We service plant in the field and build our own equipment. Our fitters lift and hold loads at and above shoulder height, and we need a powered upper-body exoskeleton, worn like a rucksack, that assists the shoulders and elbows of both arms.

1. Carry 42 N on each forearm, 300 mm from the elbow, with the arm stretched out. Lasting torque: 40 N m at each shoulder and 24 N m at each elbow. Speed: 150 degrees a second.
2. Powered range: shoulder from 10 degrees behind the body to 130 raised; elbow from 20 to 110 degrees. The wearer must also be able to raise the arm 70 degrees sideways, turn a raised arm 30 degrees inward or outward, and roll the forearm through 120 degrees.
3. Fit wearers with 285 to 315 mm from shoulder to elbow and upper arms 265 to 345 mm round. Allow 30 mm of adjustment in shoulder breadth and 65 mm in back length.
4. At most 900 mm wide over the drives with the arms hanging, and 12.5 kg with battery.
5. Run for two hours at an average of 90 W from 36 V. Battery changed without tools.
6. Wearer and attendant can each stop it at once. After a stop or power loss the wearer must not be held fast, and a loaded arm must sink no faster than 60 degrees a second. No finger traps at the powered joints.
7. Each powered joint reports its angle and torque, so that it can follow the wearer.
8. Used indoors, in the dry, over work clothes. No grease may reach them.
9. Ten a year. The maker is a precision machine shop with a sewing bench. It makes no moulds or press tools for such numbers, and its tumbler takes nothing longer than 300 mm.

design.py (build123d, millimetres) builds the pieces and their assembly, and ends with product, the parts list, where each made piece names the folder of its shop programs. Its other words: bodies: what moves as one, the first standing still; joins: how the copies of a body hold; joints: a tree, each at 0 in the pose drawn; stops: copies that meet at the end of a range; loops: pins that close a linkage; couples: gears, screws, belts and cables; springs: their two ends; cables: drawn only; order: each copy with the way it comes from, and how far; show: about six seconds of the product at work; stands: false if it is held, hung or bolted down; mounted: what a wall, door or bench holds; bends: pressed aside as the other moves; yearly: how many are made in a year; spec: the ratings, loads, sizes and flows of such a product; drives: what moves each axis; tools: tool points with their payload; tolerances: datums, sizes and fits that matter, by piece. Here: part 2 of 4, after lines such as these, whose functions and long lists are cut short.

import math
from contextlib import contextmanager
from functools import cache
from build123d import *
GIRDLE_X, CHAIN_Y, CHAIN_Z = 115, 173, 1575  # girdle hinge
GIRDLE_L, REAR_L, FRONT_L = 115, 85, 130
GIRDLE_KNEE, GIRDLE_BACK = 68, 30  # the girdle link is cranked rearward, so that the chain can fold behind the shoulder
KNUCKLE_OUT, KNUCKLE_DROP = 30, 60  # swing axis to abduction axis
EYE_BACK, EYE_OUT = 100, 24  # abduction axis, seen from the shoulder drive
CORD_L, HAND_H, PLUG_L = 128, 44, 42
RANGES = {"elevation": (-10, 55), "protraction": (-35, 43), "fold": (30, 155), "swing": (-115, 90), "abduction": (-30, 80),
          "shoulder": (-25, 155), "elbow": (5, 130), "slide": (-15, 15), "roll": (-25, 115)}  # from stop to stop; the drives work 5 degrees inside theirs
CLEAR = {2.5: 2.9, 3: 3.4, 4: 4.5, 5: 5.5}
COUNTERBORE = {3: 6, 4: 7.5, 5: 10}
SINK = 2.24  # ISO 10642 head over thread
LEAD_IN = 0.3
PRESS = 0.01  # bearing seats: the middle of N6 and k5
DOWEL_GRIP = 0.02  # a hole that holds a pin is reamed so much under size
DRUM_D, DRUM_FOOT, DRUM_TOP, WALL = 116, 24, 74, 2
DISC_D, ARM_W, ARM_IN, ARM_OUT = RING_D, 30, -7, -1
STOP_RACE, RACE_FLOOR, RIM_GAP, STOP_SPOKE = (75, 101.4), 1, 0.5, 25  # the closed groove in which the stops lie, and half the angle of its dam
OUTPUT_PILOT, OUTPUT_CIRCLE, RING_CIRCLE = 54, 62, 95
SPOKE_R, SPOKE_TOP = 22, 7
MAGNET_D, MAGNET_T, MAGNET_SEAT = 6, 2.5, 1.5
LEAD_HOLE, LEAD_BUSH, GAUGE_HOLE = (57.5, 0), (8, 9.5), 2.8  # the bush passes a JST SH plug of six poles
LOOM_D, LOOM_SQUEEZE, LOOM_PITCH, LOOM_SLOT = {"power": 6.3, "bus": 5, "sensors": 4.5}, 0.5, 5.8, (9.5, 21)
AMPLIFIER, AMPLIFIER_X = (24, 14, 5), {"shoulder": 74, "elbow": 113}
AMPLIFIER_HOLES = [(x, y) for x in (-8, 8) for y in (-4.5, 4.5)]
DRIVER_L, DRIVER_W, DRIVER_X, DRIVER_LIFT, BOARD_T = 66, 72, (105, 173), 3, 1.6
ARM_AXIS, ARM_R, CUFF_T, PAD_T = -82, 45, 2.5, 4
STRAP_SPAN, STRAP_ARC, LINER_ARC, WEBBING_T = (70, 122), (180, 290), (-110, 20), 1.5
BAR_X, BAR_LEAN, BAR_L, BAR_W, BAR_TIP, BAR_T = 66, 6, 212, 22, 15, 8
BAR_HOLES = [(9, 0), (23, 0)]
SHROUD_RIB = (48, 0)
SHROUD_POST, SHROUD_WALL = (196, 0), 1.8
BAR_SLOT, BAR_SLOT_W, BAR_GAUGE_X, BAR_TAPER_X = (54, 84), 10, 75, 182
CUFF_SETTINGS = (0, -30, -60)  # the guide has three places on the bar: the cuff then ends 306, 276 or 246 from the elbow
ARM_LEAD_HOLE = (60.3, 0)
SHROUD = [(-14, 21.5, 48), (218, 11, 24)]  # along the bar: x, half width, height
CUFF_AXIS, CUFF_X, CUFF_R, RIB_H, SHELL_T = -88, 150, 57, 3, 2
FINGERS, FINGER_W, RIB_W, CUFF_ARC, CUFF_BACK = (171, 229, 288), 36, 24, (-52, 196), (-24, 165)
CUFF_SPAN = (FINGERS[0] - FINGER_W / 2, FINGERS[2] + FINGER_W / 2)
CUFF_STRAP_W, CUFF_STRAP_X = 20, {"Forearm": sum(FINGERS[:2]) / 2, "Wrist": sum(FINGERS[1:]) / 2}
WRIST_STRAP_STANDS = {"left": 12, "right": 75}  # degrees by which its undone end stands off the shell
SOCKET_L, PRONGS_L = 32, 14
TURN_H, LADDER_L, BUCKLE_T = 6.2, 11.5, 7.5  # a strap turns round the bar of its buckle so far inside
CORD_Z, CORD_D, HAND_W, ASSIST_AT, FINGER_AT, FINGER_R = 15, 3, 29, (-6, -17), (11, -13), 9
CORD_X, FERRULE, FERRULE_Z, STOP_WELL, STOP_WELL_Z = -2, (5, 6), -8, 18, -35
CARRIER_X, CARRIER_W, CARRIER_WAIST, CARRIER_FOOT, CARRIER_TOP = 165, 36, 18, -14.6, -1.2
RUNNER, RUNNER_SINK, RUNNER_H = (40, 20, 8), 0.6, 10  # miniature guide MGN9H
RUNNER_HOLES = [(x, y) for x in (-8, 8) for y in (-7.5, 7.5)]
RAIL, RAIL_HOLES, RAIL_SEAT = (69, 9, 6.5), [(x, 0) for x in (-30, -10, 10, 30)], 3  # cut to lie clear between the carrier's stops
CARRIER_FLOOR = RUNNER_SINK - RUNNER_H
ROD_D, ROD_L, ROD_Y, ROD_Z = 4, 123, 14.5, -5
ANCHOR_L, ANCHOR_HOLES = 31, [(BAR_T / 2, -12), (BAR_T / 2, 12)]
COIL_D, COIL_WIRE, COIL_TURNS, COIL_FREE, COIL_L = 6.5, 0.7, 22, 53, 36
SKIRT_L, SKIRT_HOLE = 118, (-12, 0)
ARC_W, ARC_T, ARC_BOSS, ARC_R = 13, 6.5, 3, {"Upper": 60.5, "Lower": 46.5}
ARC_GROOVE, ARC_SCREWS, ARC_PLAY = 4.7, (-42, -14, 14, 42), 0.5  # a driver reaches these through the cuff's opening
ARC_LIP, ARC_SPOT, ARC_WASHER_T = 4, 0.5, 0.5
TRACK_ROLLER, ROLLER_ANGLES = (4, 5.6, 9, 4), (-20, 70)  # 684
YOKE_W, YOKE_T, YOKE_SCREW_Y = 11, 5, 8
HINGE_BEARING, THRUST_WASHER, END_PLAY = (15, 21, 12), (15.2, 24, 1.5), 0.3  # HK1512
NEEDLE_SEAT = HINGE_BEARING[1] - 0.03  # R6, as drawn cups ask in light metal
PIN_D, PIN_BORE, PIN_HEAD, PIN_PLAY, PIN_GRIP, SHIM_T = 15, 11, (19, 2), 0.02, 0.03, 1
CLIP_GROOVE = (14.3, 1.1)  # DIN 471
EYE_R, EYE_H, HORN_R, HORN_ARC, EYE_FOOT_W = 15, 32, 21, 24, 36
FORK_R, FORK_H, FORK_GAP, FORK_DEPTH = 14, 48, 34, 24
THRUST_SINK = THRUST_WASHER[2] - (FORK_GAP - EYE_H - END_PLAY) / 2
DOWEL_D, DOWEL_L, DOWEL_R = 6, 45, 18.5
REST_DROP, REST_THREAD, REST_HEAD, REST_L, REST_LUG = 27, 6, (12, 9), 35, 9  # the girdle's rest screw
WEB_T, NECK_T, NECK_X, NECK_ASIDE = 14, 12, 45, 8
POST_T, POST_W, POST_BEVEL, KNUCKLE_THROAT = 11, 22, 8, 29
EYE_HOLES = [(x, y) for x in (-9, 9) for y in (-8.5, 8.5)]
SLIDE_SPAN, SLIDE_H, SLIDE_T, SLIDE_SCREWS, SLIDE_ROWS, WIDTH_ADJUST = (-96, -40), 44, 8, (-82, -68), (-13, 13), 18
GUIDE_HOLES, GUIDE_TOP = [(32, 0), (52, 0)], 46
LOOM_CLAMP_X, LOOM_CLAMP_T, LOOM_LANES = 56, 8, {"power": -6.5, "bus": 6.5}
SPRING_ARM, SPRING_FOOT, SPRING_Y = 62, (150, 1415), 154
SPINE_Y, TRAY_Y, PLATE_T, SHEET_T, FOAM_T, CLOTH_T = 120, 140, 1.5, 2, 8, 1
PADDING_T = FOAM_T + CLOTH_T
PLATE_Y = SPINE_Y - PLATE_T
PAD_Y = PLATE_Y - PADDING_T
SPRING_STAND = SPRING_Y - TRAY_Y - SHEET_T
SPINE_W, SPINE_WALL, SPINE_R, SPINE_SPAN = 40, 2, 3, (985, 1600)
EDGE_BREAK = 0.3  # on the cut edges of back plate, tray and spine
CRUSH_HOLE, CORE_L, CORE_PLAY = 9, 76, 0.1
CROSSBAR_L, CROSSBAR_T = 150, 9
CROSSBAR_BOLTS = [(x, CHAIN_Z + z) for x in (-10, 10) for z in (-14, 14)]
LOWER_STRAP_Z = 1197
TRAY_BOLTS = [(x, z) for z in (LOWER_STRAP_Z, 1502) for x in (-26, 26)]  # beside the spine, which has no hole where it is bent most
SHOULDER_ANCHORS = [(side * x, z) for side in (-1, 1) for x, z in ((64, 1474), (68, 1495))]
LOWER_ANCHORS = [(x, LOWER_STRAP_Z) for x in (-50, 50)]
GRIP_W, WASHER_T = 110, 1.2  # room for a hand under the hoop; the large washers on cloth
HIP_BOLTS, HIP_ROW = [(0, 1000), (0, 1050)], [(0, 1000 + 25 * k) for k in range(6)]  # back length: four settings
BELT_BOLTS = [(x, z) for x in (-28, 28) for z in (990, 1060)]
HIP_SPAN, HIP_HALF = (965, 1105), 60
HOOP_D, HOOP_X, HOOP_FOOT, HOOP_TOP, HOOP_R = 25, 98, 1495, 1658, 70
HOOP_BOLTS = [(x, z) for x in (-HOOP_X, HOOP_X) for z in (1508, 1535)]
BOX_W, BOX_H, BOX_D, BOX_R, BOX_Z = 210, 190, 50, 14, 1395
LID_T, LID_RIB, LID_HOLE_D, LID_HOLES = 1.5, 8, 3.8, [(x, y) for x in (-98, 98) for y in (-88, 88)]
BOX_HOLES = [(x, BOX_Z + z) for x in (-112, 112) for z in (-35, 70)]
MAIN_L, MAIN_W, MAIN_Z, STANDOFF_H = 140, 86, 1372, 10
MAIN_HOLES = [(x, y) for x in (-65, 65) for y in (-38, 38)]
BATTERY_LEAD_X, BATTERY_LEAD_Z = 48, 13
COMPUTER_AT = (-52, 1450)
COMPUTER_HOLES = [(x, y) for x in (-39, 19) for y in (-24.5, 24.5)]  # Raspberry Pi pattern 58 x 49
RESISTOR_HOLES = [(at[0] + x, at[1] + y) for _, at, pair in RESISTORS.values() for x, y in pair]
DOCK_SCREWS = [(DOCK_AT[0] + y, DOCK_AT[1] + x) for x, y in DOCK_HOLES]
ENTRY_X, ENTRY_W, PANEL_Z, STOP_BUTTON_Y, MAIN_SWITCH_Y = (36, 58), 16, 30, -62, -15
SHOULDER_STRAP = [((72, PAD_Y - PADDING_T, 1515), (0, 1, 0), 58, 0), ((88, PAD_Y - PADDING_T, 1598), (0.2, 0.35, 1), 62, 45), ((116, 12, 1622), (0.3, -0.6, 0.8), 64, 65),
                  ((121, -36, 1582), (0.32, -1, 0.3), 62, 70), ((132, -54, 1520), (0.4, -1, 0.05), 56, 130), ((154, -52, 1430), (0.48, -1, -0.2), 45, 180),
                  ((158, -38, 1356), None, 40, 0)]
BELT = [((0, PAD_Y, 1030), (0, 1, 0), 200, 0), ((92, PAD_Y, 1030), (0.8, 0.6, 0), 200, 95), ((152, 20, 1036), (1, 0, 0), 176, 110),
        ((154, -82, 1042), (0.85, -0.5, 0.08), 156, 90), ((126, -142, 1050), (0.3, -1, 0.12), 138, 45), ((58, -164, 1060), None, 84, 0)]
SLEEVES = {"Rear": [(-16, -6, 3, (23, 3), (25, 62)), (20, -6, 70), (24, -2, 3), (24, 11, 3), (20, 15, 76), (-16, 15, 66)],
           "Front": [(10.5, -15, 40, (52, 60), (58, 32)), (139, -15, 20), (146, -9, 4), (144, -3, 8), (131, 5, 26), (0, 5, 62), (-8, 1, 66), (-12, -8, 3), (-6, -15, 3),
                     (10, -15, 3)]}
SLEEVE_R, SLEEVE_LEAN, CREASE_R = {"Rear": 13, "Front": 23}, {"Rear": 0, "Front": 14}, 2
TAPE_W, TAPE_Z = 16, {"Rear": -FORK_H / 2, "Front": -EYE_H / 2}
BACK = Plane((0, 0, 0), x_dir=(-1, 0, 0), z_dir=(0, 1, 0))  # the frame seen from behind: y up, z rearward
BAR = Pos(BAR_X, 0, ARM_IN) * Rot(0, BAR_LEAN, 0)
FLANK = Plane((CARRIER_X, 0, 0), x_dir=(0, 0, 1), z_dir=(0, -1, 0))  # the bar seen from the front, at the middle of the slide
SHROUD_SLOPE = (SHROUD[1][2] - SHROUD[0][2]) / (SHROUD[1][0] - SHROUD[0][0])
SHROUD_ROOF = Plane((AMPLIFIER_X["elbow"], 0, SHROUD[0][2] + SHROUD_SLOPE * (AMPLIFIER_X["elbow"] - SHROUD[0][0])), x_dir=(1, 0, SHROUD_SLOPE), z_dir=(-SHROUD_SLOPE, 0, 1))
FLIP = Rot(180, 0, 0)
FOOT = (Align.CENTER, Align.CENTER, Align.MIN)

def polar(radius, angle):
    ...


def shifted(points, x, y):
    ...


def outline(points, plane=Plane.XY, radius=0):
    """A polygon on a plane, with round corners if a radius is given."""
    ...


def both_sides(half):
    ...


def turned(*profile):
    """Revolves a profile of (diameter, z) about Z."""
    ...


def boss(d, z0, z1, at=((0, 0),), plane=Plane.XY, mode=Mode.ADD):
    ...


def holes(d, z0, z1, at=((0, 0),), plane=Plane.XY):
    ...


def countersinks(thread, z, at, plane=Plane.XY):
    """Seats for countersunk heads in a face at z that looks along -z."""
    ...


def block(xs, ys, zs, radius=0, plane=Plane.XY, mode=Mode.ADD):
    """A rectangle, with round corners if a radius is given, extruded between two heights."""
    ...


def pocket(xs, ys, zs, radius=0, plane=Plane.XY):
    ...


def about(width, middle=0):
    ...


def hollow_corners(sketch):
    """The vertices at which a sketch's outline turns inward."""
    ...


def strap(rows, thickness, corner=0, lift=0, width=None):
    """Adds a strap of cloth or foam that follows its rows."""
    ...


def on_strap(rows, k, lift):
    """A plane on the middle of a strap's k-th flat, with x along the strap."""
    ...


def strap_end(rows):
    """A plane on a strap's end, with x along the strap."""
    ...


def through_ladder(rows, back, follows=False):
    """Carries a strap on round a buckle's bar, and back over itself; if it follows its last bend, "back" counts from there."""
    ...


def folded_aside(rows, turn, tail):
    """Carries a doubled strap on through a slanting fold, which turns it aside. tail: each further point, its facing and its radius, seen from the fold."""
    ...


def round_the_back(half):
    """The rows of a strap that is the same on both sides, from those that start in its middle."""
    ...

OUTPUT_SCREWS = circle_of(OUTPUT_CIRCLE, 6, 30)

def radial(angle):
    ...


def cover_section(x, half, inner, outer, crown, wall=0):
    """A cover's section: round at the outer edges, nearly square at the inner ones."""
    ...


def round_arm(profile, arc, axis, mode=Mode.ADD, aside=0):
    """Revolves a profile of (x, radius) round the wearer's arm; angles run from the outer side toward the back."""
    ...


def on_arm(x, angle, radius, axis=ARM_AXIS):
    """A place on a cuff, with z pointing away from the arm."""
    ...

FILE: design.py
# ---------------------------------------------------------------- outputs and forearm

def output_disc(end):
    """The dark disc on a drive's inner side. It shuts the stops in, so that no finger gets between them."""
    with BuildSketch(Plane.XY.offset(ARM_IN)) as plan:
        Circle(DISC_D / 2)
        with Locations((end / 2, 0)):
            RectangleRounded(end, ARM_W, 2)
        fillet(hollow_corners(plan.sketch_local), 5.5)
    extrude(plan.sketch, ARM_OUT - ARM_IN)
    turned((STOP_RACE[0], ARM_OUT), (DISC_D, ARM_OUT), (DISC_D, -RIM_GAP), (STOP_RACE[0], -RIM_GAP))
    with BuildSketch(Plane.XY.offset(ARM_IN + RACE_FLOOR)) as race:
        Circle(STOP_RACE[1] / 2)
        Circle(STOP_RACE[0] / 2, mode=Mode.SUBTRACT)
        Polygon((0, 0), polar(DISC_D, -STOP_SPOKE), polar(DISC_D, STOP_SPOKE), align=None, mode=Mode.SUBTRACT)
        fillet(race.vertices(), 2.2)
    extrude(race.sketch, -ARM_IN, mode=Mode.SUBTRACT)
    boss(OUTPUT_PILOT - 0.04, ARM_OUT, 0)
    holes(CLEAR[4], ARM_IN, 0, OUTPUT_SCREWS)
    countersinks(4, ARM_IN, OUTPUT_SCREWS)
    holes(MAGNET_D + 0.1, ARM_IN, ARM_IN + MAGNET_SEAT)
    holes(37, -4, 0)  # room for the cup screws' tips
    pocket((SPOKE_R - 3, 58), about(5), (ARM_IN, ARM_IN + 2.5), 2.2)  # the gauge lead is potted in this groove
    holes(GAUGE_HOLE, ARM_IN, 0, [(SPOKE_R, 0)])


def make_shoulder_arm():
    screws = [(EYE_BACK + x, y) for x, y in EYE_HOLES]
    with BuildPart() as part:
        output_disc(EYE_BACK + EYE_H / 2)
        holes(CLEAR[5], ARM_IN, 0, screws)
    return part.part


def make_elbow_arm():
    with BuildPart() as part:
        output_disc(100)
        block((58, 100), about(ARM_W), (ARM_OUT, 8), 2)
        pocket((0, 50), about(BAR_W + 0.1), (-5, BAR_T), 3.5, Plane(BAR))
        holes(5, 0, 25, BAR_HOLES, Plane(BAR))
        holes(LEAD_BUSH[1], ARM_IN, 8, [ARM_LEAD_HOLE])
    return part.part


def bar_outline(grow=0):
    wide, tip = BAR_W / 2 + grow, BAR_TIP / 2 + grow
    return outline([(0.5, -wide), (BAR_TAPER_X, -wide), (BAR_L + grow, -tip), (BAR_L + grow, tip), (BAR_TAPER_X, wide), (0.5, wide)], radius=4)


def make_forearm_bar():
    """The two legs beside its slot are gauged for the cuff's force."""
    with BuildPart() as part:
        extrude(bar_outline(), BAR_T, dir=(0, 0, 1))
        holes(CLEAR[5], 0, BAR_T, BAR_HOLES)
        holes(CLEAR[3], 0, BAR_T, [SHROUD_RIB])
        holes(COUNTERBORE[3], 0, BAR_T / 2, [SHROUD_RIB])
        holes(3, 0, BAR_T, [SHROUD_POST])
        pocket(BAR_SLOT, about(BAR_SLOT_W), (0, BAR_T), 4.5)
        for setting in CUFF_SETTINGS:
            pocket(about(RUNNER[0] + 0.4, CARRIER_X + setting), about(2 * BAR_W), (0, RUNNER_SINK))
            holes(CLEAR[3], 0, BAR_T, shifted(RUNNER_HOLES, CARRIER_X + setting, 0))
            for side in (-1, 1):
                holes(2.5, side * (BAR_W / 2 - 8), side * BAR_W / 2, shifted(ANCHOR_HOLES, 0, -setting), FLANK)
    return part.part


def make_forearm_cover():
    """Lies in the bar's frame."""
    (x0, half0, top0), (x1, half1, top1) = SHROUD
    elbow = Plane(BAR.inverse())
    with BuildPart() as part:
        loft([cover_section(x0, half0, 5, top0, 9), cover_section(x1, half1, 5, top1, 6)])
        loft([cover_section(x0, half0, 5, top0, 9, SHROUD_WALL), cover_section(x1 - 6, half1, 5, top1 - 6 * SHROUD_SLOPE, 6, SHROUD_WALL)], mode=Mode.SUBTRACT)
        block(about(9, SHROUD_RIB[0]), about(2 * (half0 + (half1 - half0) * (SHROUD_RIB[0] - x0) / (x1 - x0)) - 2), (BAR_T, BAR_T + 8))
        boss(8.6, BAR_T, top1 + 1.4, [SHROUD_POST])
        extrude(bar_outline(0.4), BAR_T, dir=(0, 0, 1), mode=Mode.SUBTRACT)
        pocket((CARRIER_X + min(CUFF_SETTINGS) - ANCHOR_L / 2 - 0.5, BAR_TAPER_X + 8), about(2 * BAR_W), (0, BAR_T))  # for the spring block
        pocket((40, 101), about(ARM_W + 1), (-12, 9), plane=elbow)
        holes(DRUM_D + 3, -20, DRUM_TOP, plane=elbow)
        holes(4, BAR_T, BAR_T + 8, [SHROUD_RIB])
        holes(CLEAR[3], BAR_T, top0, [SHROUD_POST])
        holes(COUNTERBORE[3], top1 - 2, top0, [SHROUD_POST])
        holes(CLEAR[2.5], -3, 1, AMPLIFIER_HOLES, SHROUD_ROOF)
        holes(6.2, x1 - 8, x1, [(0, CORD_Z)], Plane.YZ)
    return part.part


def cone_r(x, depth=0):
    """The forearm cuff's radius over its raised bands, less a depth."""
    return CUFF_R - (x - CUFF_X) * math.tan(math.radians(BAR_LEAN)) - depth


def cone_band(span, depths, arc, mode=Mode.ADD):
    corners = ((span[0], depths[0]), (span[1], depths[0]), (span[1], depths[1]), (span[0], depths[1]))
    round_arm([(x, cone_r(x, depth)) for x, depth in corners], arc, CUFF_AXIS, mode)


def on_cone(x, angle=0, depth=0):
    return on_arm(x, angle, cone_r(x, depth), CUFF_AXIS) * Rot(0, BAR_LEAN, 0)


def across_cuff(x):
    """A place on the cuff's axis: z toward the elbow, x toward the bar."""
    return Pos(x, 0, CUFF_AXIS) * Rot(0, -90, 0)


def from_end(end, distance):
    """The x that lies a distance inside the cuff's upper or lower end."""
    return CUFF_SPAN[0] + distance if end == "Upper" else CUFF_SPAN[1] - distance


TRACK = (RANGES["roll"][0] + ROLLER_ANGLES[0], RANGES["roll"][1] + ROLLER_ANGLES[1])
ARC_FACE, ARC_SCREW_IN = ARC_BOSS + ARC_T, 2.5
CARRIER_END = ARC_FACE + ARC_PLAY + YOKE_T


def arc_screws(end):
    """The seats of a roll arc's screws inside the shell."""
    x = from_end(end, ARC_SCREW_IN)
    return [on_arm(x, sum(TRACK) / 2 + angle, cone_r(x, RIB_H + SHELL_T) + ARC_SPOT, CUFF_AXIS) for angle in ARC_SCREWS]


def yoke_screws(end):
    return [(ARC_R[end] + 1, side * YOKE_SCREW_Y) for side in (-1, 1)]


@cache
def make_forearm_cuff():
    with BuildPart() as part:
        cone_band(CUFF_SPAN, (RIB_H, RIB_H + SHELL_T), CUFF_ARC)
        for a, b in zip(FINGERS, FINGERS[1:]):  # the straps lie in the gaps between the fingers
            cone_band((a + FINGER_W / 2, b - FINGER_W / 2), (0, 8), (CUFF_BACK[1], CUFF_BACK[0] + 360), Mode.SUBTRACT)
        first, last = (from_end(end, ARC_FACE) for end in ARC_R)
        for x in FINGERS:
            cone_band((max(x - RIB_W / 2, first), min(x + RIB_W / 2, last)), (0, RIB_H + 1), (CUFF_ARC[0] + 3, CUFF_ARC[1] - 3))
        for end, track in ARC_R.items():  # seats of the roll arcs
            for reach, arc in ((ARC_FACE, CUFF_ARC), (-ARC_LIP, about(2 * ARC_SCREWS[-1] + 20, sum(TRACK) / 2))):  # the lip keeps the screws off the edge
                xs, seat = (from_end(end, 0), from_end(end, reach)), track - ARC_W / 2
                round_arm([*((x, cone_r(x, RIB_H + SHELL_T)) for x in xs), *((x, seat) for x in xs[::-1])], arc, CUFF_AXIS)
            for screw in map(Plane, arc_screws(end)):
                holes(CLEAR[2.5], 0, 6, plane=screw)
                holes(6.6, -2, 0, plane=screw)
    return part.part


def curved_slot(radius, angles, width, zs, mode=Mode.ADD):
    with BuildSketch(Plane.XY.offset(zs[0])) as slot:
        SlotArc(CenterArc((0, 0), radius, angles[0], angles[1] - angles[0], mode=Mode.PRIVATE), width)
    extrude(slot.sketch, zs[1] - zs[0], dir=(0, 0, 1), mode=mode)


def make_roll_arc(end):
    """Stiffens the shell's end. The rollers run in its groove, whose ends are the stops."""
    track, angles = ARC_R[end], about(TRACK[1] - TRACK[0])
    with BuildPart() as part:
        curved_slot(track, angles, ARC_W, (0, ARC_T))
        for angle in ARC_SCREWS:
            block((track - ARC_W / 2 + 0.02, track + 5.5), about(7), (ARC_T, ARC_FACE), 1, Plane.XY.rotated((0, 0, angle)))
            holes(2.5, 0, track + 3.5, [(0, ARC_FACE - ARC_SCREW_IN)], radial(angle))
        curved_slot(track, angles, TRACK_ROLLER[2] + 0.08, (0, ARC_GROOVE), Mode.SUBTRACT)
    return part.part


def make_roll_yoke(end):
    """Holds two rollers a right angle apart, so that one lies under the load; it is countersunk on both faces, for either arm"""
    with BuildPart() as part:
        curved_slot(ARC_R[end] + 1.5, ROLLER_ANGLES, YOKE_W, about(YOKE_T))
        holes(TRACK_ROLLER[0] - DOWEL_GRIP, *about(YOKE_T), [polar(ARC_R[end], angle) for angle in ROLLER_ANGLES])
        holes(CLEAR[3], *about(YOKE_T), yoke_screws(end))
        for face in (Plane.XY, Plane(FLIP)):
            countersinks(3, -YOKE_T / 2, yoke_screws(end), face)
    return part.part


def make_cuff_carrier():
    """Carries the guide's rail, the springs' rod and, on its ends, the yokes. Lies in the bar's frame."""
    seat, travel = ANCHOR_L / 2 + COIL_L, RUNNER[0] / 2 + RANGES["slide"][1]
    with BuildPart() as part:
        block(about(2 * ROD_L, CARRIER_X), about(CARRIER_W), (CARRIER_FOOT, CARRIER_TOP))
        block([from_end(end, CARRIER_END) for end in ARC_R], about(60), (CUFF_AXIS, 0), plane=Plane(BAR.inverse()), mode=Mode.INTERSECT)
        pocket(about(2 * seat, CARRIER_X), about(60), (CARRIER_FLOOR, 0))
        for way in (-1, 1):
            block(about(3, CARRIER_X + way * (travel + 1.5)), about(CARRIER_WAIST), (CARRIER_FLOOR, CARRIER_TOP))  # stop
            for side in (-1, 1):
                pocket((CARRIER_X + way * 4, CARRIER_X + way * seat), (side * CARRIER_WAIST / 2, side * CARRIER_W), (CARRIER_FOOT, 0), 5.5)
            holes(ROD_D + 0.1, 0, 2 * CARRIER_X, [(way * ROD_Y, ROD_Z)], Plane.YZ)
            holes(2.5, way * (CARRIER_W / 2 - 9), way * CARRIER_W / 2, [SKIRT_HOLE], FLANK)
        holes(3, CARRIER_FOOT, CARRIER_FLOOR, shifted(RAIL_HOLES, CARRIER_X, 0))
        for end in ARC_R:
            holes(3, -8, 8, yoke_screws(end), Plane(BAR.inverse() * across_cuff(from_end(end, CARRIER_END))))
    return part.part


def make_spring_block():
    """Stands on the bar's front edge, between the slide's two springs."""
    with BuildPart() as part:
        block((CARRIER_FLOOR + 0.6, BAR_T - 1), about(ANCHOR_L), (BAR_W / 2, CARRIER_W / 2), 0.5)
        holes(CLEAR[2.5], 0, CARRIER_W, ANCHOR_HOLES)
        holes(ROD_D + 0.4, -ANCHOR_L, ANCHOR_L, [(ROD_Z, ROD_Y)], Plane.XZ)
    return part.part


def make_carrier_skirt():
    """Keeps fingers and straps out of the wedge between carrier and cuff; its lip lies under the carrier."""
    side, top, foot = CARRIER_W / 2, CARRIER_FLOOR + 0.4, CARRIER_FOOT - 0.1
    profile = [(top, side), (top, side + WALL), (foot - 0.5, side + WALL), (foot - 4.5, side + 9), (foot - 5.8, side + 8.2), (foot - 2.2, side + 0.5),
               (foot - 1.4, side - 3), (foot, side - 3), (foot, side)]
    with BuildPart() as part:
        extrude(outline(profile, Plane.XZ), SKIRT_L / 2, both=True)
        holes(CLEAR[2.5], 0, CARRIER_W, [SKIRT_HOLE])
    return part.part


def cone_rows(x, depth, arc, width, count, tip):
    """Rows of a pad that lies in the forearm cuff; its ends run on straight by tip."""
    step, radius = (arc[1] - arc[0]) / count, cone_r(x, depth)
    flats = [Plane(on_cone(x, arc[0] + k * step, depth)) for k in range(count + 1)]
    corners = [flat.origin + flat.y_dir * radius * math.tan(math.radians(step / 2)) for flat in flats[:-1]]
    points = [flats[0].origin - flats[0].y_dir * tip, *corners, flats[-1].origin + flats[-1].y_dir * tip]
    return [(point, flat.z_dir, width, round(0.62 * cone_r(x + width / 2, depth))) for point, flat in zip(points, [*flats, flats[-1]])]


def finger_pad_rows(x):
    return cone_rows(x, 5.3 + PAD_T, about(CUFF_ARC[1] - CUFF_ARC[0] - 4), FINGER_W + 10, 9, 8)


def make_finger_pad(x):
    with BuildPart() as part:
        strap(finger_pad_rows(x), PAD_T, 7)
    return part.part


LINING = cone_rows(FINGERS[1], 5.3 + PAD_T + 2, about(200), 160, 8, 6)
# A wrist strap's tail: how far it runs back round the cuff, by how much it turns, and how it hangs from there
CUFF_TAILS = {"left": (16, -90, [((16, 0, 0), (-0.4, 0, 1), 8), ((122, 0, 38), (-0.6, 0, 1), 25), ((140, 0, 49), None, 0)]),
              "right": (52, -112, [((18, 0, 0), (-0.1, 0, 1), 8), ((78, 0, 4), (-0.2, 0, 1), 30), ((106, 0, 10), None, 0)])}


def cuff_strap_rows(name, stands=None):
    """A strap that goes right round the cuff; the end with the buckle's socket lies across the opening. The end with the prongs meets it there,
    or stands off the shell's inner edge, undone."""
    x, middle = CUFF_STRAP_X[name], sum(CUFF_ARC) / 2
    arc = (CUFF_ARC[0] + 4, CUFF_BACK[1] if stands else CUFF_ARC[1] - 4)
    front = Plane(on_cone(x, middle + 180, RIB_H))
    last = Plane(on_cone(x, arc[1], RIB_H) * Rot(stands, 0, 0)) if stands else front
    (start, facing, *_), *round_shell, (end, *_) = cone_rows(x, RIB_H, arc, CUFF_STRAP_W, 8, 12 if stands else 24)
    return [(start - front.y_dir * 30, front.z_dir, CUFF_STRAP_W, 0), (start, facing, CUFF_STRAP_W, 6), *round_shell,
            (end, last.z_dir, CUFF_STRAP_W, 4), (end + last.y_dir * (20 if stands else 26), None, CUFF_STRAP_W, 0)]


def cuff_socket(rows):
    return on_strap(rows, 0, WEBBING_T).location * Rot(0, 0, 180) * Pos(-6, 0)


def threaded_cuff_strap(name, side):
    """The whole strap, with the tail that is drawn through the prongs' ladder."""
    if name == "Wrist":
        back, turn, tail = CUFF_TAILS[side]
        return folded_aside(through_ladder(cuff_strap_rows(name, WRIST_STRAP_STANDS[side]), back, True), turn, tail)
    rows = cuff_strap_rows(name)
    corner, run = Vector(rows[-2][0]), strap_end(rows).x_dir
    bar = (cuff_socket(rows) * Pos(SOCKET_L + PRONGS_L - LADDER_L, 0)).position
    return through_ladder([*rows[:-1], (corner + run * (bar - corner).dot(run), None, CUFF_STRAP_W, 0)], 36, True)


def make_strap(rows, thickness=WEBBING_T, corner=0, **lying):
    with BuildPart() as part:
        strap(rows, thickness, corner, **lying)
    return part.part


def make_hand_piece():
    """Clips onto a finger, with the assist button under the thumb. The wearer's stop button lies at right angles to that, sunk between two cheeks.
    It hangs from its origin, on a ferrule that is crimped to the cord's jacket."""
    with BuildPart() as part:
        with BuildSketch(Plane.XZ):
            with Locations((0, 18 - HAND_H)):
                Circle(18)
            Polygon((-15, -17), (0, -27), (3, 0), (-5, 0), align=None)
        extrude(amount=18, both=True)
        with BuildSketch(Plane.YZ):
            with Locations((0, -HAND_H / 2)):
                RectangleRounded(HAND_W, HAND_H + 1, 9)
        extrude(amount=20, both=True, mode=Mode.INTERSECT)
        with BuildSketch(Plane.XZ):  # the clip's springy lip
            with Locations(FINGER_AT):
                Circle(FINGER_R + 1.5)
                Polygon((0, 0), polar(30, -70), polar(30, 55), align=None, mode=Mode.INTERSECT)
        extrude(amount=5, both=True)
        holes(2 * FINGER_R, -HAND_W, HAND_W, [FINGER_AT], Plane.XZ)
        pocket(about(STOP_WELL), (-2 * HAND_H, STOP_WELL_Z), about(40), 1, Plane.YZ)
        holes(10.2, 6.5, HAND_W, [ASSIST_AT], Plane.XZ)
        holes(8, -2, 7, [ASSIST_AT], Plane.XZ)
        for d, top in ((12.2, STOP_WELL_Z + 15), (FERRULE[0] + 0.4, FERRULE_Z), (CORD_D + 0.3, 0)):
            holes(d, STOP_WELL_Z, top, [(CORD_X, 0)])
    return part.part


# ---------------------------------------------------------------- shoulder chain

def eye_outline(stops, neck):
    """A bearing eye with two horns, between which the fork's dowel runs; neck: the outline that it grows from."""
    play = math.degrees(0.5 / DOWEL_R)
    with BuildSketch() as sketch:
        Circle(EYE_R)
        Polygon((0, 0), polar(EYE_R - 1, stops[0] - 72), polar(HORN_R, stops[0] - HORN_ARC), *[polar(HORN_R - 0.5, stops[0] + (stops[1] - stops[0]) * k / 4) for k in range(5)],
                polar(HORN_R, stops[1] + HORN_ARC), polar(EYE_R - 1, stops[1] + 72), align=None)
        add(neck)
        fillet([v for v in hollow_corners(sketch.sketch_local) if neck.distance_to(v) < 0.01], 3.2)
        SlotArc(CenterArc((0, 0), DOWEL_R, stops[0] + play, stops[1] - stops[0] - 2 * play, mode=Mode.PRIVATE), DOWEL_D + 1, mode=Mode.SUBTRACT)
    return sketch.sketch


def mouths(d, z, plane=Plane.XY):
    """Chamfers both ends of a bore that runs from -z to z."""
    for side in (plane, Plane(plane.location * FLIP)):
        with Locations(side.offset(-z)):
            Cone(d / 2 + LEAD_IN, d / 2, LEAD_IN, align=FOOT, mode=Mode.SUBTRACT)


def bearing_seats(plane):
    """One bore for both needle bearings, with a recess at each end for a thrust washer."""
    floor = EYE_H / 2 - THRUST_SINK
    holes(NEEDLE_SEAT, -EYE_H / 2, EYE_H / 2, plane=plane)
    for side in (-1, 1):
        holes(THRUST_WASHER[1] + 0.2, side * floor, side * EYE_H / 2, plane=plane)
    mouths(NEEDLE_SEAT, floor, plane)

def open_fork(plane, depth=FORK_DEPTH):
    """A fork's gap with a lead-in at its mouth, and the holes for pin and dowel; the plane's z lies along the pin, its x toward the root."""
    side = Plane(plane.location * Rot(90, 0, 0))
    flare = [(-30, FORK_GAP / 2 + 1.25), (-FORK_R - 1, FORK_GAP / 2 + 1.25), (4 - FORK_R, FORK_GAP / 2)]
    pocket((-30, depth), about(FORK_GAP), about(120), 5.5, side)
    extrude(outline(flare + [(x, -y) for x, y in flare[::-1]], side), FORK_H, both=True, mode=Mode.SUBTRACT)
    holes(PIN_D, -FORK_H, FORK_H, plane=plane)
    mouths(PIN_D, FORK_H / 2, plane)
    holes(DOWEL_D, -FORK_H, FORK_H, [(DOWEL_R, 0)], plane)


def reverse(joint):
    return -RANGES[joint][1], -RANGES[joint][0]


def chain_link(joint, length, window, aside=0):
    """A fork at the origin, and an eye for the named joint at the far end. aside: how far the neck lies outward, for the next link to fold in beside it."""
    stops, (inner, outer) = reverse(joint), about(NECK_T, aside)
    with BuildSketch() as neck:
        with Locations((-length, 0)):
            Circle(FORK_R)
            Polygon(polar(FORK_R, -84 + aside), (NECK_X, inner), (length, inner), (length, outer), (NECK_X, outer), polar(FORK_R, 90 if aside else 84), align=None)
        fillet(hollow_corners(neck.sketch_local), 40 if aside else 60)
        if aside:
            Polygon((-HORN_R - 5, inner), polar(HORN_R, stops[0] - HORN_ARC), (0, 0), (0, inner), align=None)
    extrude(Pos(length, 0) * eye_outline(stops, neck.sketch), FORK_H / 2, both=True)
    for zs in ((-FORK_H, -EYE_H / 2), (EYE_H / 2, FORK_H)):
        pocket((FORK_DEPTH + 7, 2 * length), about(60), zs)
    open_fork(Plane.XY)
    pocket(window, about(13), about(60), 6, Plane.XZ)
    bearing_seats(Plane((length, 0, 0)))


def make_rear_link():
    with BuildPart() as part:
        chain_link("fold", REAR_L, (38, REAR_L - 29), NECK_ASIDE)
    return part.part


def make_front_link():
    with BuildPart() as part:
        chain_link("swing", FRONT_L, (LOOM_CLAMP_X + 12, FRONT_L - 25))
        holes(3, -NECK_T, NECK_T, [(LOOM_CLAMP_X, 0)], Plane.XZ)
    return part.part


@cache
def make_girdle_link():
    low, high = RANGES["elevation"]
    heel = [(0, 0), (0, -REST_DROP - WEB_T / 2), (5, -REST_DROP - WEB_T / 2), (14, -EYE_H / 2)]  # bears on the rest screw
    web = outline([*heel, (30, -EYE_H / 2), (30, EYE_H / 2), (-6, EYE_H / 2)])
    crank = math.degrees(math.atan2(GIRDLE_BACK, GIRDLE_L - GIRDLE_KNEE))
    flanks = [[(20 - GIRDLE_L, y - GIRDLE_BACK), (GIRDLE_KNEE - GIRDLE_L - y * math.tan(math.radians(crank / 2)), y - GIRDLE_BACK), polar(y, crank + 90)] for y in about(WEB_T)]
    with BuildSketch() as neck:
        Polygon(*flanks[0], *flanks[1][::-1], align=None)
        fillet([neck.vertices().sort_by_distance(flank[1])[0] for flank in flanks], 10)
    with BuildPart() as part:
        extrude(Plane.XZ * eye_outline((180 - high, 180 - low + 2), web), EYE_H / 2, both=True)
        for side in (-1, 1):
            beside = about(30, side * (15 + WEB_T / 2))
            pocket((EYE_R + 2, 60), beside, about(60), 5.5)
            pocket(about(60), beside, (-60, -EYE_H / 2))
        extrude(Pos(GIRDLE_L, GIRDLE_BACK) * eye_outline(reverse("protraction"), neck.sketch), EYE_H / 2, both=True)
        bearing_seats(Plane.XZ)
        bearing_seats(Plane((GIRDLE_L, GIRDLE_BACK, 0)))
        pocket((SPRING_ARM + 12, GIRDLE_L - 20), about(16), about(80), 6, Plane.XZ)
        holes(5, -WEB_T, WEB_T, [(SPRING_ARM, 0)], Plane.XZ)
        holes(3, EYE_H / 2 - 10, EYE_H / 2, GUIDE_HOLES)
    return part.part


@cache
def make_width_slide():
    """The girdle hinge's fork, on a slotted foot, with a lug for the rest screw; its axis is z and points rearward, and y points down."""
    front, back = -FORK_H / 2, -FORK_DEPTH - REST_LUG
    with BuildPart() as part:
        with BuildSketch(Plane.XY.offset(front)):
            Circle(FORK_R)
            Polygon(polar(FORK_R, 79), (SLIDE_SPAN[1], SLIDE_H / 2), (SLIDE_SPAN[0], SLIDE_H / 2), (SLIDE_SPAN[0], -SLIDE_H / 2), (SLIDE_SPAN[1], -SLIDE_H / 2),
                    polar(FORK_R, -79), align=None)
        extrude(amount=FORK_H)
        block((back, -FORK_DEPTH), (0, REST_DROP + WEB_T / 2), about(WEB_T))
        pocket((-120, back), about(60), (front + SLIDE_T, FORK_H))
        open_fork(Plane.XY.rotated((0, 0, 180)))
        holes(REST_THREAD, back, 0, [(REST_DROP, 0)], Plane.YZ)
        with BuildSketch(Plane.XY.offset(front)):
            with Locations(*[((sum(SLIDE_SCREWS) + WIDTH_ADJUST) / 2, y) for y in SLIDE_ROWS]):
                SlotCenterToCenter(SLIDE_SCREWS[1] - SLIDE_SCREWS[0] + WIDTH_ADJUST, CLEAR[5])
        extrude(amount=SLIDE_T, mode=Mode.SUBTRACT)
    return part.part


@cache
def make_knuckle():
    """Two forks at right angles: the swing hinge's opens rearward, and the abduction hinge's, about y, hangs beside it."""
    (foot, top), (floor, roof) = about(FORK_H, KNUCKLE_DROP), about(FORK_GAP, KNUCKLE_DROP)
    (inner, outer), post, front = about(2 * FORK_R, -KNUCKLE_OUT), about(POST_W, -KNUCKLE_OUT), -FORK_DEPTH - POST_T
    nose = lambda angle: shifted([polar(FORK_R, angle)], -KNUCKLE_OUT, 0)[0]
    with BuildPart() as part:
        with BuildSketch(Plane.XZ) as side:
            Circle(FORK_R)
            Polygon((FORK_R, 0), (FORK_R, floor - 10), (4, floor), (outer, roof - 10), (outer, top), (inner, top), (inner, foot), (outer, foot), (-8, KNUCKLE_THROAT),
                    polar(FORK_R, 168), align=None)
            fillet(hollow_corners(side.sketch_local), 6.5)
        extrude(amount=FORK_H, both=True)
        with BuildSketch():
            with Locations((-KNUCKLE_OUT, 0)):
                Circle(FORK_R)
            Polygon(nose(185), (post[0], front), (3, front), (FORK_R, -FORK_H / 2), (FORK_R, FORK_H / 2), (-FORK_R, FORK_H / 2), nose(118), align=None)
        extrude(amount=top, both=True, mode=Mode.INTERSECT)
        with BuildSketch(Plane.XY.offset(floor + 1)):  # the upper cheek's round end
            with Locations((-KNUCKLE_OUT, 0)):
                Rectangle(60, 40, align=(Align.CENTER, Align.MIN))
                Circle(FORK_R, mode=Mode.SUBTRACT)
        extrude(amount=FORK_H, mode=Mode.SUBTRACT)
        pocket((front - 10, -FORK_H / 2), (-30, KNUCKLE_THROAT), about(120), 5.5, Plane.YZ)
        extrude(outline([(front, top - 2 * POST_BEVEL), (front + POST_BEVEL, top), (front, top)], Plane.YZ), 60, both=True, mode=Mode.SUBTRACT)
        open_fork(Plane((0, 0, 0), x_dir=(0, 0, 1), z_dir=(0, 1, 0)), KNUCKLE_THROAT)
        open_fork(Plane((-KNUCKLE_OUT, 0, KNUCKLE_DROP), x_dir=(0, -1, 0), z_dir=(0, 0, 1)))
    return part.part


def make_abduction_eye():
    """Its axis is z; x points outward and y up. The shoulder arm lies in the groove of its foot."""
    seat = ARM_OUT - EYE_OUT
    half = EYE_FOOT_W / 2
    foot = outline([(seat - 2, -half), (seat + 9, -half), polar(EYE_R, -80), polar(HORN_R - 0.5, 90 - RANGES["abduction"][0]), (seat + 9, half), (seat - 2, half)])
    with BuildPart() as part:
        extrude(eye_outline((90 - RANGES["abduction"][1], 90 - RANGES["abduction"][0]), foot), EYE_H / 2, both=True)
        pocket(about(ARM_W + 0.1), about(40), (seat - 5, seat), plane=Plane.YZ)
        bearing_seats(Plane.XY)
        holes(5, seat, seat + 9, [(y, x) for x, y in EYE_HOLES], Plane.YZ)
    return part.part


def make_hinge_pin(stock=0):
    """Hollow, case-hardened and ground: to h6 where the needles run on it, and to a press fit under its head. stock: what is left for grinding."""
    (head, head_t), (root, width), clip, cheek = PIN_HEAD, CLIP_GROOVE, FORK_H + SHIM_T, (FORK_H - FORK_GAP) / 2
    seat, shank = PIN_D + PIN_GRIP + 2 * stock, PIN_D - PRESS + 2 * stock
    with BuildPart() as part:
        turned((PIN_BORE, -head_t), (head - 1, -head_t), (head, 0.5 - head_t), (head, 0), (root, 0), (root, width), (seat, width), (seat, cheek - 0.5), (shank, cheek),
               (shank, clip), (root, clip), (root, clip + width), (shank, clip + width), (shank, clip + 2.5), (PIN_D - 1.2, clip + 3.5), (PIN_BORE, clip + 3.5))
    return part.part


def make_ring(bore, outside, height):
    with BuildPart() as part:
        boss(outside, 0, height)
        holes(bore, 0, height)
    return part.part


def make_spring_bush():
    with BuildPart() as part:
        low, high = about(6.4, SPRING_STAND)
        turned((CLEAR[5], 0), (12, 0), (12, low), (8, low), (8, high), (CLEAR[5], high))
    return part.part


def make_girdle_cover():
    """A tunnel for the loom on top of the girdle link."""
    floor = EYE_H / 2
    with BuildPart() as part:
        rows = [(20, 22, floor - 6, GUIDE_TOP + 2), (58, 22, floor - 6, GUIDE_TOP), (65, 19, floor - 6, GUIDE_TOP - 6)]
        loft([cover_section(*row, 12) for row in rows], ruled=True)
        loft([cover_section(x, half, floor + 1, top, 12, WALL) for x, half, _, top in rows], ruled=True, mode=Mode.SUBTRACT)
        pocket((0, 100), about(EYE_H + 1), (0, floor))
        holes(CLEAR[3], floor, floor + 3, GUIDE_HOLES)
        holes(6.4, floor + 3, 60, GUIDE_HOLES)
    return part.part


def make_loom_clamp():
    """Grips the loom on the front link's outer flank; its lips reach over the link."""
    with BuildPart() as part:
        block(about(12), about(EYE_H + 4.4), (-3, LOOM_CLAMP_T), 2)
        pocket(about(20), about(EYE_H + 0.4), (-3, 0))
        for name, lane in LOOM_LANES.items():
            pocket(about(20), about(LOOM_D[name] + 0.5, lane), (0, LOOM_D[name] - LOOM_SQUEEZE))
        holes(CLEAR[3], 0, LOOM_CLAMP_T)
    return part.part


def sleeve_panels(name):
    """Each panel: a plane on its edge of the crown, with x along it and y inward; the crease that follows it; its gore's two mitres; its hem; its gore's tips."""
    rows, reach = SLEEVES[name], SLEEVE_R[name] - CREASE_R
    edges = [Vector(b[:2]) - Vector(a[:2]) for a, b in zip(rows, rows[1:])]
    turns, panels = [0, *(a.get_angle(b) for a, b in zip(edges, edges[1:])), 0], []
    for k, ((x, y, depth, *hem), edge) in enumerate(zip(rows, edges)):
        mitres = [way * math.tan(math.radians(turn / 2)) for way, turn in zip((-1, 1), turns[k:])]
        hem = [(mitres[0] * reach, depth), *hem, (edge.length + mitres[1] * reach, rows[k + 1][2])]
        tips = [end - mitre * (CREASE_R - CLOTH_T / 2) for end, mitre in zip((0, edge.length), mitres)]
        panels.append((Plane((x, y, 0), x_dir=edge, z_dir=(0, 0, 1)), turns[k + 1], mitres, hem, tips))
    return panels


@cache
def make_sleeve(name):
    """A blue hood of soft-shell cloth: one flat band, whose gores are butted and flat-locked to each other and to the crown. Each link has its own,
    so that no cloth is fast across a hinge."""
    radius = SLEEVE_R[name]
    with BuildPart() as part:
        extrude(outline([row[:2] for row in SLEEVES[name]]), CLOTH_T, dir=(0, 0, -1))
        for root, turn, mitres, hem, tips in sleeve_panels(name):
            (start, _), (end, depth), wall = hem[0], hem[-1], Plane(root.location * Pos(0, -radius, -radius) * Plane.XZ.location)
            with BuildPart():
                with Locations(root.location * Pos(0, 0, -radius) * Plane.YZ.location):
                    Cylinder(radius, 2 * (end + radius))
                    Cylinder(radius - CLOTH_T, 2 * (end + radius), mode=Mode.SUBTRACT)
                gore = [(tips[k] + mitres[k] * reach, -reach) for k, reach in ((0, 0), (1, 0), (1, 2 * radius), (0, 2 * radius))]
                extrude(outline(gore, root), radius, both=True, mode=Mode.INTERSECT)
            extrude(outline([(start, 0), *((x, -z) for x, z in hem), (end, 0)], wall), CLOTH_T, dir=root.y_dir)
            if turn:
                crease = Plane(wall.location * Pos(end, 0, -CREASE_R) * Rot(0, -90, 0))
                inner = CREASE_R - CLOTH_T
                revolve(outline([(inner, -CLOTH_T), (CREASE_R, -CLOTH_T), (CREASE_R, -depth), (inner, -depth)], crease), Axis(crease.origin, (0, 0, 1)), turn)
    return part.part


def sleeve_tape_rows(name):
    """Hook-and-loop tape that is stuck under a link; its ends turn up inside the sleeve's flanks"""
    across, reach, level = [y for _, y, *_ in SLEEVES[name]], SLEEVE_R[name] - 2 * CLOTH_T, TAPE_Z[name]
    (c, s), inner, outer = polar(1, SLEEVE_LEAN[name]), min(across) - reach, max(across) + reach
    corners = [(inner, level + TAPE_W, (-c, 0, -s)), (inner, level, (0, 0, -1)), (outer, level, (c, 0, s)), (outer, level + TAPE_W, None)]
    return [(((flank - z * s) / c, 0, z), facing, TAPE_W, 2) for flank, z, facing in corners]


# ---------------------------------------------------------------- back frame, drawn as seen from behind

def make_spine():
    with BuildPart() as part:
        block(about(SPINE_W), (0, TRAY_Y - SPINE_Y), (-SPINE_SPAN[1], -SPINE_SPAN[0]), SPINE_R, Plane.XZ)
        pocket(about(SPINE_W - 2 * SPINE_WALL), (SPINE_WALL, TRAY_Y - SPINE_Y - SPINE_WALL), (-SPINE_SPAN[1], -SPINE_SPAN[0]), SPINE_R - SPINE_WALL, Plane.XZ)
        chamfer(part.faces().filter_by(Axis.Y).edges(), EDGE_BREAK)
        holes(CLEAR[5], 0, TRAY_Y - SPINE_Y, CROSSBAR_BOLTS + HIP_ROW)
        holes(CRUSH_HOLE, 10, TRAY_Y - SPINE_Y, HIP_ROW)
    return part.part


def make_spine_core():
    """Fills the spine's top, and spreads the moment of both arms from the crossbar's bolts into the tube."""
    top = SPINE_SPAN[1] - CHAIN_Z
    foot = top - CORE_L
    with BuildPart() as part:
        block(about(SPINE_W - 2 * SPINE_R), (foot, top), (SPINE_WALL + CORE_PLAY, TRAY_Y - SPINE_Y - SPINE_WALL - CORE_PLAY))
        pocket(about(21), (foot + 6, foot + 29), (0, 20), 6.5)
        holes(CLEAR[5], 0, 20, shifted(CROSSBAR_BOLTS, 0, -CHAIN_Z))
    return part.part


def make_crush_sleeve():
    """Goes through the spine's rear wall, so that a bolt doesn't squeeze the tube."""
    return make_ring(CLEAR[5], CRUSH_HOLE - 0.2, TRAY_Y - SPINE_Y - SPINE_WALL)


def make_crossbar():
    with BuildPart() as part:
        block(about(CROSSBAR_L), about(SLIDE_H), (0, CROSSBAR_T), 4)
        for side in (-1, 1):
            pocket(about(32, side * 53), about(14), (0, CROSSBAR_T), 6.5)
        holes(5, 0, CROSSBAR_T, [(x, z - CHAIN_Z) for x, z in CROSSBAR_BOLTS])
        holes(5, 0, CROSSBAR_T, [(side * (GIRDLE_X + x), y) for side in (-1, 1) for x in SLIDE_SCREWS for y in SLIDE_ROWS])
    return part.part


def grip_notch(thickness):
    pocket(about(GRIP_W), (SPINE_SPAN[1], HOOP_TOP + HOOP_R), (0, thickness), 20)


def make_back_plate():
    with BuildPart() as part:
        extrude(outline(both_sides([(66, 1183), (72, 1145), (140, 1145), (122, 1400), (120, 1570), (70, 1630)]), radius=18), PLATE_T, dir=(0, 0, 1))
        grip_notch(PLATE_T)
        for zs in ((1211, 1326), (1342, 1456)):
            pocket(about(SPINE_W - 16), zs, (0, PLATE_T), 10)
            for side in (-1, 1):
                pocket(about(84, side * 64), zs, (0, PLATE_T), 15)
        for side in (-1, 1):
            pocket(about(44, side * 104), (1155, 1182), (0, PLATE_T), 10)
            pocket(about(50, side * 52), (1522, 1585), (0, PLATE_T), 15)
        holes(CLEAR[5], 0, PLATE_T, CROSSBAR_BOLTS + TRAY_BOLTS + HOOP_BOLTS + SHOULDER_ANCHORS + LOWER_ANCHORS)
    return part.part


def make_back_pad(thickness):
    """Foam, or its cloth facing. It only pads: the straps' webbing passes through it to the plate."""
    with BuildPart() as part:
        extrude(outline(both_sides([(92, 1214), (150, 1005), (194, 1115), (150, 1310), (130, 1570), (72, 1646)]), radius=22), thickness, dir=(0, 0, 1))
        grip_notch(thickness)
        for side in (-1, 1):
            extrude(outline([(side * x, z) for x, z in ((47, 1458), (75, 1458), (102, 1591), (72, 1591))], radius=3), thickness, dir=(0, 0, 1), mode=Mode.SUBTRACT)
            pocket(about(28, side * 140), about(34, LOWER_STRAP_Z), (0, thickness), 3)
        holes(11, 0, thickness, CROSSBAR_BOLTS + TRAY_BOLTS + HOOP_BOLTS)  # bolt and driver pass through both layers
    return part.part


def make_hip_plate():
    with BuildPart() as part:
        block(about(2 * HIP_HALF), HIP_SPAN, (0, PLATE_T), 18)
        for side in (-1, 1):
            pocket(about(28, side * 36), (1006, 1044), (0, PLATE_T), 10)
        holes(CLEAR[5], 0, PLATE_T, HIP_BOLTS + BELT_BOLTS)
    return part.part


def make_hoop():
    """The frame's top behind the neck, which serves as a handle."""
    with BuildPart() as part:
        with BuildLine(Plane.XY.offset(HOOP_D / 2)):
            FilletPolyline((-HOOP_X, HOOP_FOOT), (-HOOP_X, HOOP_TOP), (HOOP_X, HOOP_TOP), (HOOP_X, HOOP_FOOT), radius=HOOP_R)
        with BuildSketch(Plane((-HOOP_X, HOOP_FOOT, HOOP_D / 2), z_dir=(0, 1, 0))):
            Circle(HOOP_D / 2)
            Circle(HOOP_D / 2 - 1.5, mode=Mode.SUBTRACT)
        sweep()
        holes(CLEAR[5], 0, HOOP_D, HOOP_BOLTS)
    return part.part


def make_hoop_plug():
    """Closes the hoop's end and fills it where the bolts pass."""
    fit = HOOP_D - 3.4
    with BuildPart() as part:
        turned((0, -1.5), (HOOP_D - 1, -1.5), (HOOP_D, -1), (HOOP_D, 0), (fit, 0), (fit, 46), (fit - 2, 47), (0, 47))
        holes(6, -HOOP_D, HOOP_D, [(0, z - HOOP_FOOT) for x, z in HOOP_BOLTS if x > 0], Plane.XZ)
    return part.part


SPRING_FEET = [(side * SPRING_FOOT[0], SPRING_FOOT[1]) for side in (-1, 1)]


def make_tray():
    x, z = SPRING_FOOT
    half = [(38, 1186), (38, 1212), (90, 1212), (108, 1296), (x + 13, z - 8), (x + 13, z + 12), (112, 1493), (48, 1493), (36, 1513)]
    with BuildPart() as part:
        extrude(outline(both_sides(half), radius=8), SHEET_T, dir=(0, 0, 1))
        for xs in ((-80, -50), (-30, 16), (32, 72)):
            pocket(xs, (1230, 1284), (0, SHEET_T), 10)
        for xs, zs in ((about(110), about(64, MAIN_Z)), ((-76, 28), (1296, 1324)), ((-84, -40), (1428, 1474))):
            pocket(xs, zs, (0, SHEET_T), 10)
        holes(CLEAR[5], 0, SHEET_T, TRAY_BOLTS + SPRING_FEET)
        holes(5.4, 0, SHEET_T, BOX_HOLES)
        holes(4.2, 0, SHEET_T, shifted(MAIN_HOLES, 0, MAIN_Z) + shifted(COMPUTER_HOLES, *COMPUTER_AT))
        holes(CLEAR[3], 0, SHEET_T, RESISTOR_HOLES)
        holes(CLEAR[4], 0, SHEET_T, DOCK_SCREWS)
    return part.part


def make_back_box():
    """The walls, which stay on the tray with all switches and leads; the looms are laid into notches in their rim."""
    lugs = shifted(BOX_HOLES, 0, -BOX_Z)
    with BuildPart() as part:
        block(about(BOX_W), about(BOX_H), (0, BOX_D), BOX_R)
        for x, y in lugs:
            block(about(20, x - math.copysign(3, x)), about(16, y), (0, 5), 5)
        pocket(about(BOX_W - 2 * WALL), about(BOX_H - 2 * WALL), (0, BOX_D), BOX_R - WALL)
        boss(8, BOX_D - 12, BOX_D, LID_HOLES)
        holes(4, BOX_D - 12, BOX_D, LID_HOLES)
        holes(CLEAR[4], 0, 5, lugs)
        for x in (side * x for side in (-1, 1) for x in ENTRY_X):
            pocket(about(ENTRY_W, x), (0, BOX_H), (BOX_D - ENTRY_W, BOX_D))
        holes(16.2, -BOX_W, BOX_W, [(STOP_BUTTON_Y, PANEL_Z)], Plane.YZ)
        pocket(about(19.2, MAIN_SWITCH_Y), about(12.9, PANEL_Z), (0, BOX_W), plane=Plane.YZ)
        pocket(about(9, BATTERY_LEAD_X), (-5, BATTERY_LEAD_Z + 4.5), (0, BOX_H), 4, Plane.XZ)  # battery lead
    return part.part


def make_box_lid():
    with BuildPart() as part:
        block(about(BOX_W), about(BOX_H), (0, LID_T), BOX_R)
        chamfer(part.edges().group_by(Axis.Z)[-1], 0.5)
        for y in (-75, -35):
            block(about(BOX_W - 2 * WALL - 1), about(LID_T, y), (-LID_RIB, 0))
        for x in (-85, 0, 85):
            block(about(LID_T, x), about(BOX_H - 2 * WALL - 1), (-LID_RIB, 0))
        holes(LID_HOLE_D, 0, LID_T, LID_HOLES)  # wide, as lid and box shrink apart
        for k in range(6):
            for side in (-1, 1):
                pocket(about(50, side * 52), about(2.5, 38 + 7 * k), (0, LID_T), 1)  # vents
    return part.part


def make_main_board():
    with BuildPart() as part:
        block(about(MAIN_L), about(MAIN_W), (0, BOARD_T), 3)
        holes(2.7, 0, BOARD_T, MAIN_HOLES)
    return part.part


# ---------------------------------------------------------------- harness

def make_hip_belt(thickness, lift, bolt_hole):
    with BuildPart() as part:
        strap(round_the_back(BELT), thickness, 22, lift)
        holes(bolt_hole, PAD_Y, PLATE_Y, BELT_BOLTS, BACK)
        holes(11, PAD_Y, PLATE_Y, HIP_BOLTS, BACK)
    return part.part


def make_anchored_strap(rows, bolts, **lying):
    """Webbing whose end is punched for its bolts on the back plate"""
    with BuildPart() as part:
        strap(rows, WEBBING_T, **lying)
        holes(CLEAR[5], PLATE_Y - WEBBING_T - 1, SPINE_Y, bolts, BACK)
    return part.part


def leaving(plane, start, end, width, radius, lift=0):
    """The first stretch of webbing that is sewn on a plane, and the point where it leaves it."""
    return (plane.from_local_coords((start, 0, lift)), plane.z_dir, width, radius), plane.from_local_coords((end, 0, lift))


def chest_rows(end):
    first, off = leaving(CHEST_SEAM, -14, 32, 20, 0)
    return [first, (off, CHEST.z_dir, 20, 30), ((end, off.Y, off.Z), None, 20, 0)]


def chest_strap_rows():
    turn = CHEST_BUCKLE[0] - CHEST_BUCKLE[1] / 2 + LADDER_L
    return folded_aside(through_ladder(chest_rows(-turn), turn - 2), 90, CHEST_TAIL)


def lower_strap_rows():
    """From the spine along the plate's foot, through the pad, round the wearer's flank and through the ladder lock; its tail hangs from there."""
    on_plate, off = PLATE_Y - WEBBING_T, STRAP_END.from_local_coords((50, 0, 0))
    *rows, (hangs, *_) = through_ladder([((14, on_plate, LOWER_STRAP_Z), (0, 1, 0), 25, 0), ((140, on_plate, LOWER_STRAP_Z), (1, 0, -0.55), 25, 8),
                                         ((162, 70, 1216), (0.4, -1, 0), 25, 10), (off, STRAP_END.z_dir, 25, 60),
                                         (STRAP_END.from_local_coords((LOCK_X - LADDER_L, 0, 0)), None, 25, 0)], 30)
    return [*rows, (hangs, (-0.5, 1, 0), 25, 40), ((hangs.X, hangs.Y, 1135), None, 25, 0)]


def keeper_rows(length):
    """A band across the shoulder strap, over its webbing."""
    return [((-length / 2, 0, -WEBBING_T), (0, 0, 1), 20, 0), ((-13.5, 0, 0), (0, 0, 1), 20, 10), ((13.5, 0, 0), (0, 0, 1), 20, 10), ((length / 2, 0, -WEBBING_T), None, 20, 0)]


def belt_webbing_rows(side):
    """The left tail lies back along the belt; the right one is folded up."""
    first, off = leaving(BELT_END, -24, 36, 45, 0)
    turn = BELT_BUCKLE[1] / 2 - LADDER_L + (BELT_BUCKLE[0] if side == "left" else -BELT_BUCKLE[0])
    rows = [first, (off, WAIST.z_dir, 45, 30), ((turn, off.Y, off.Z), None, 45, 0)]
    return through_ladder(rows, 70, True) if side == "left" else folded_aside(through_ladder(rows, 33), -105, BELT_TAIL)


LOCK_T, LOCK_X, BELT_CORNER = 5, 14, 10
CHEST_BUCKLE, BELT_BUCKLE = (50, 58), (3, 66)  # place and length
WEBBING_Y = PAD_Y - WEBBING_T
WEBBING_ROWS = [((61.5, WEBBING_Y, 1462), (0, 1, 0), 25, 0), ((70.5, WEBBING_Y, 1508), (0, 1, 0.083), 25, 30), *SHOULDER_STRAP[1:]]  # its root lies on the plate
KEEPERS = {"Upper": (2, 58), "Lower": (4, 43)}  # the shoulder strap's bend on which each lies, and its length
STRAP_END = on_strap(SHOULDER_STRAP, -1, PADDING_T + WEBBING_T)
BELT_END = on_strap(BELT, -1, PADDING_T)
CHEST_SEAM = on_strap(SHOULDER_STRAP, 3, PADDING_T + WEBBING_T)
CHEST_SEAM = Plane(CHEST_SEAM.origin, x_dir=CHEST_SEAM.z_dir.cross(Vector(0, 0, 1)), z_dir=CHEST_SEAM.z_dir)
CHEST = Plane((0, *tuple(CHEST_SEAM.from_local_coords((32, 0, 0)))[1:]), x_dir=(1, 0, 0), z_dir=(0, -1, 0.33))
WAIST = Plane((0, *tuple(BELT_END.from_local_coords((36, 0, 0)))[1:]), x_dir=(1, 0, 0), z_dir=(0, -1, 0.12))
CHEST_TAIL = [((28, 0, 0), (-0.2, 0, 1), 80), ((98, 5, 10), (0.2, 0, 1), 120), ((148, 10, 0), None, 0)]
BELT_TAIL = [((44, 0, 0), (0.3, 0, 1), 30), ((70, 0, -8), None, 0)]


# ---------------------------------------------------------------- bought parts

def make_screw(kind, d, length):
    """ISO 4762 cap, ISO 7380 button or ISO 10642 countersunk screw."""
    head = {"ISO4762": [(d, 0), (1.5 * d + 1, 0), (1.5 * d + 1, 0.9 * d), (1.3 * d + 1, d), (0, d)],
            "ISO7380": [(d, 0), (1.9 * d, 0), (1.9 * d, 0.1 * d), (1.6 * d, 0.35 * d), (0.9 * d, 0.55 * d), (0, 0.55 * d)],
            "ISO10642": [(d, (1 - SINK) * d / 2), (SINK * d, 0), (0, 0)]}[kind]
    with BuildPart() as part:
        turned((0, -length), (0.76 * d, -length), (d, 0.12 * d - length), *head)
        with BuildSketch(Plane.XY.offset(head[-1][1])):
            RegularPolygon(0.38 * d, 6)
        extrude(amount=-0.4 * d, mode=Mode.SUBTRACT)
    return part.part


def make_nut(d, flats, height):
    with BuildPart() as part:
        with BuildSketch():
            RegularPolygon(flats / 2, 6, major_radius=False)
        extrude(amount=0.75 * height)
        boss(flats - 0.6, 0, height)
        holes(d, 0, height)
    return part.part


def make_turned(*profile):
    with BuildPart() as part:
        turned(*profile)
    return part.part


def make_slab(length, width, height, radius=0):
    with BuildPart() as part:
        block(about(length), about(width), (0, height), radius)
    return part.part


def make_amplifier():
    with BuildPart() as part:
        add(make_slab(*AMPLIFIER, 1))
        holes(2.5, 0, AMPLIFIER[2], AMPLIFIER_HOLES)
    return part.part


def make_bearing_ring(bearing, outer):
    bore, middle, outside, width = bearing
    return make_ring(middle + 0.1, outside, width) if outer else make_ring(bore, middle, width)


def make_circlip():
    """DIN 471; its taper is left off"""
    with BuildPart() as part:
        boss(18.4, 0, 1)
        block((7, 11), about(7.6), (0, 1), 1.2)
        holes(CLIP_GROOVE[0], 0, 1)
        pocket((0, 12), about(1), (0, 1))
        holes(1.7, 0, 1, [(9.2, -2.1), (9.2, 2.1)])
    return part.part


def make_dowel(d, length):
    """ISO 2338 m6."""
    return make_turned((0, 0), (0.8 * d, 0), (d + PRESS / 2, 0.1 * d), (d + PRESS / 2, length - 0.1 * d), (0.8 * d, length), (0, length))


def make_rest_screw():
    """A stop bolt with a crowned polyurethane head, and a hexagon socket in its tail; the crown is its origin."""
    (d, high), tail = REST_HEAD, -REST_HEAD[1] - REST_L
    with BuildPart() as part:
        turned((0, 0), (d, -1.1), (d, -high), (REST_THREAD, -high), (REST_THREAD, tail + 0.6), (REST_THREAD - 1.2, tail), (0, tail))
        with BuildSketch(Plane.XY.offset(tail)):
            RegularPolygon(1.5, 6, major_radius=False)
        extrude(amount=3, mode=Mode.SUBTRACT)
    return part.part


def make_rivet(grip):
    return make_turned((0, -grip - 1.7), (3.4, -grip - 1.2), (5.2, -grip), (3, -grip), (3, 0), (5.2, 0), (3.4, 1.3), (0, 1.8))


def make_spring_pin(size, length):
    """ISO 8752, nearly as fitted and without its slot; free, it is 0.4 to 0.5 over its hole"""
    d, bore = size + 0.04, 0.6 * size
    return make_turned((bore, 0), (0.85 * size, 0), (d, 0.15 * size), (d, length - 0.15 * size), (0.85 * size, length), (bore, length))


def make_loom_grommet():
    with BuildPart() as part:
        block(about(LOOM_SLOT[0] + 3), about(LOOM_SLOT[1] + 2.5), (0, 3), 4)
        block(about(LOOM_SLOT[0] + 0.6), about(LOOM_SLOT[1] + 0.6), (3, 11), 4.2)
        pocket(about(LOOM_PITCH), about(3 * LOOM_PITCH), (0, 11), 2.8)
    return part.part
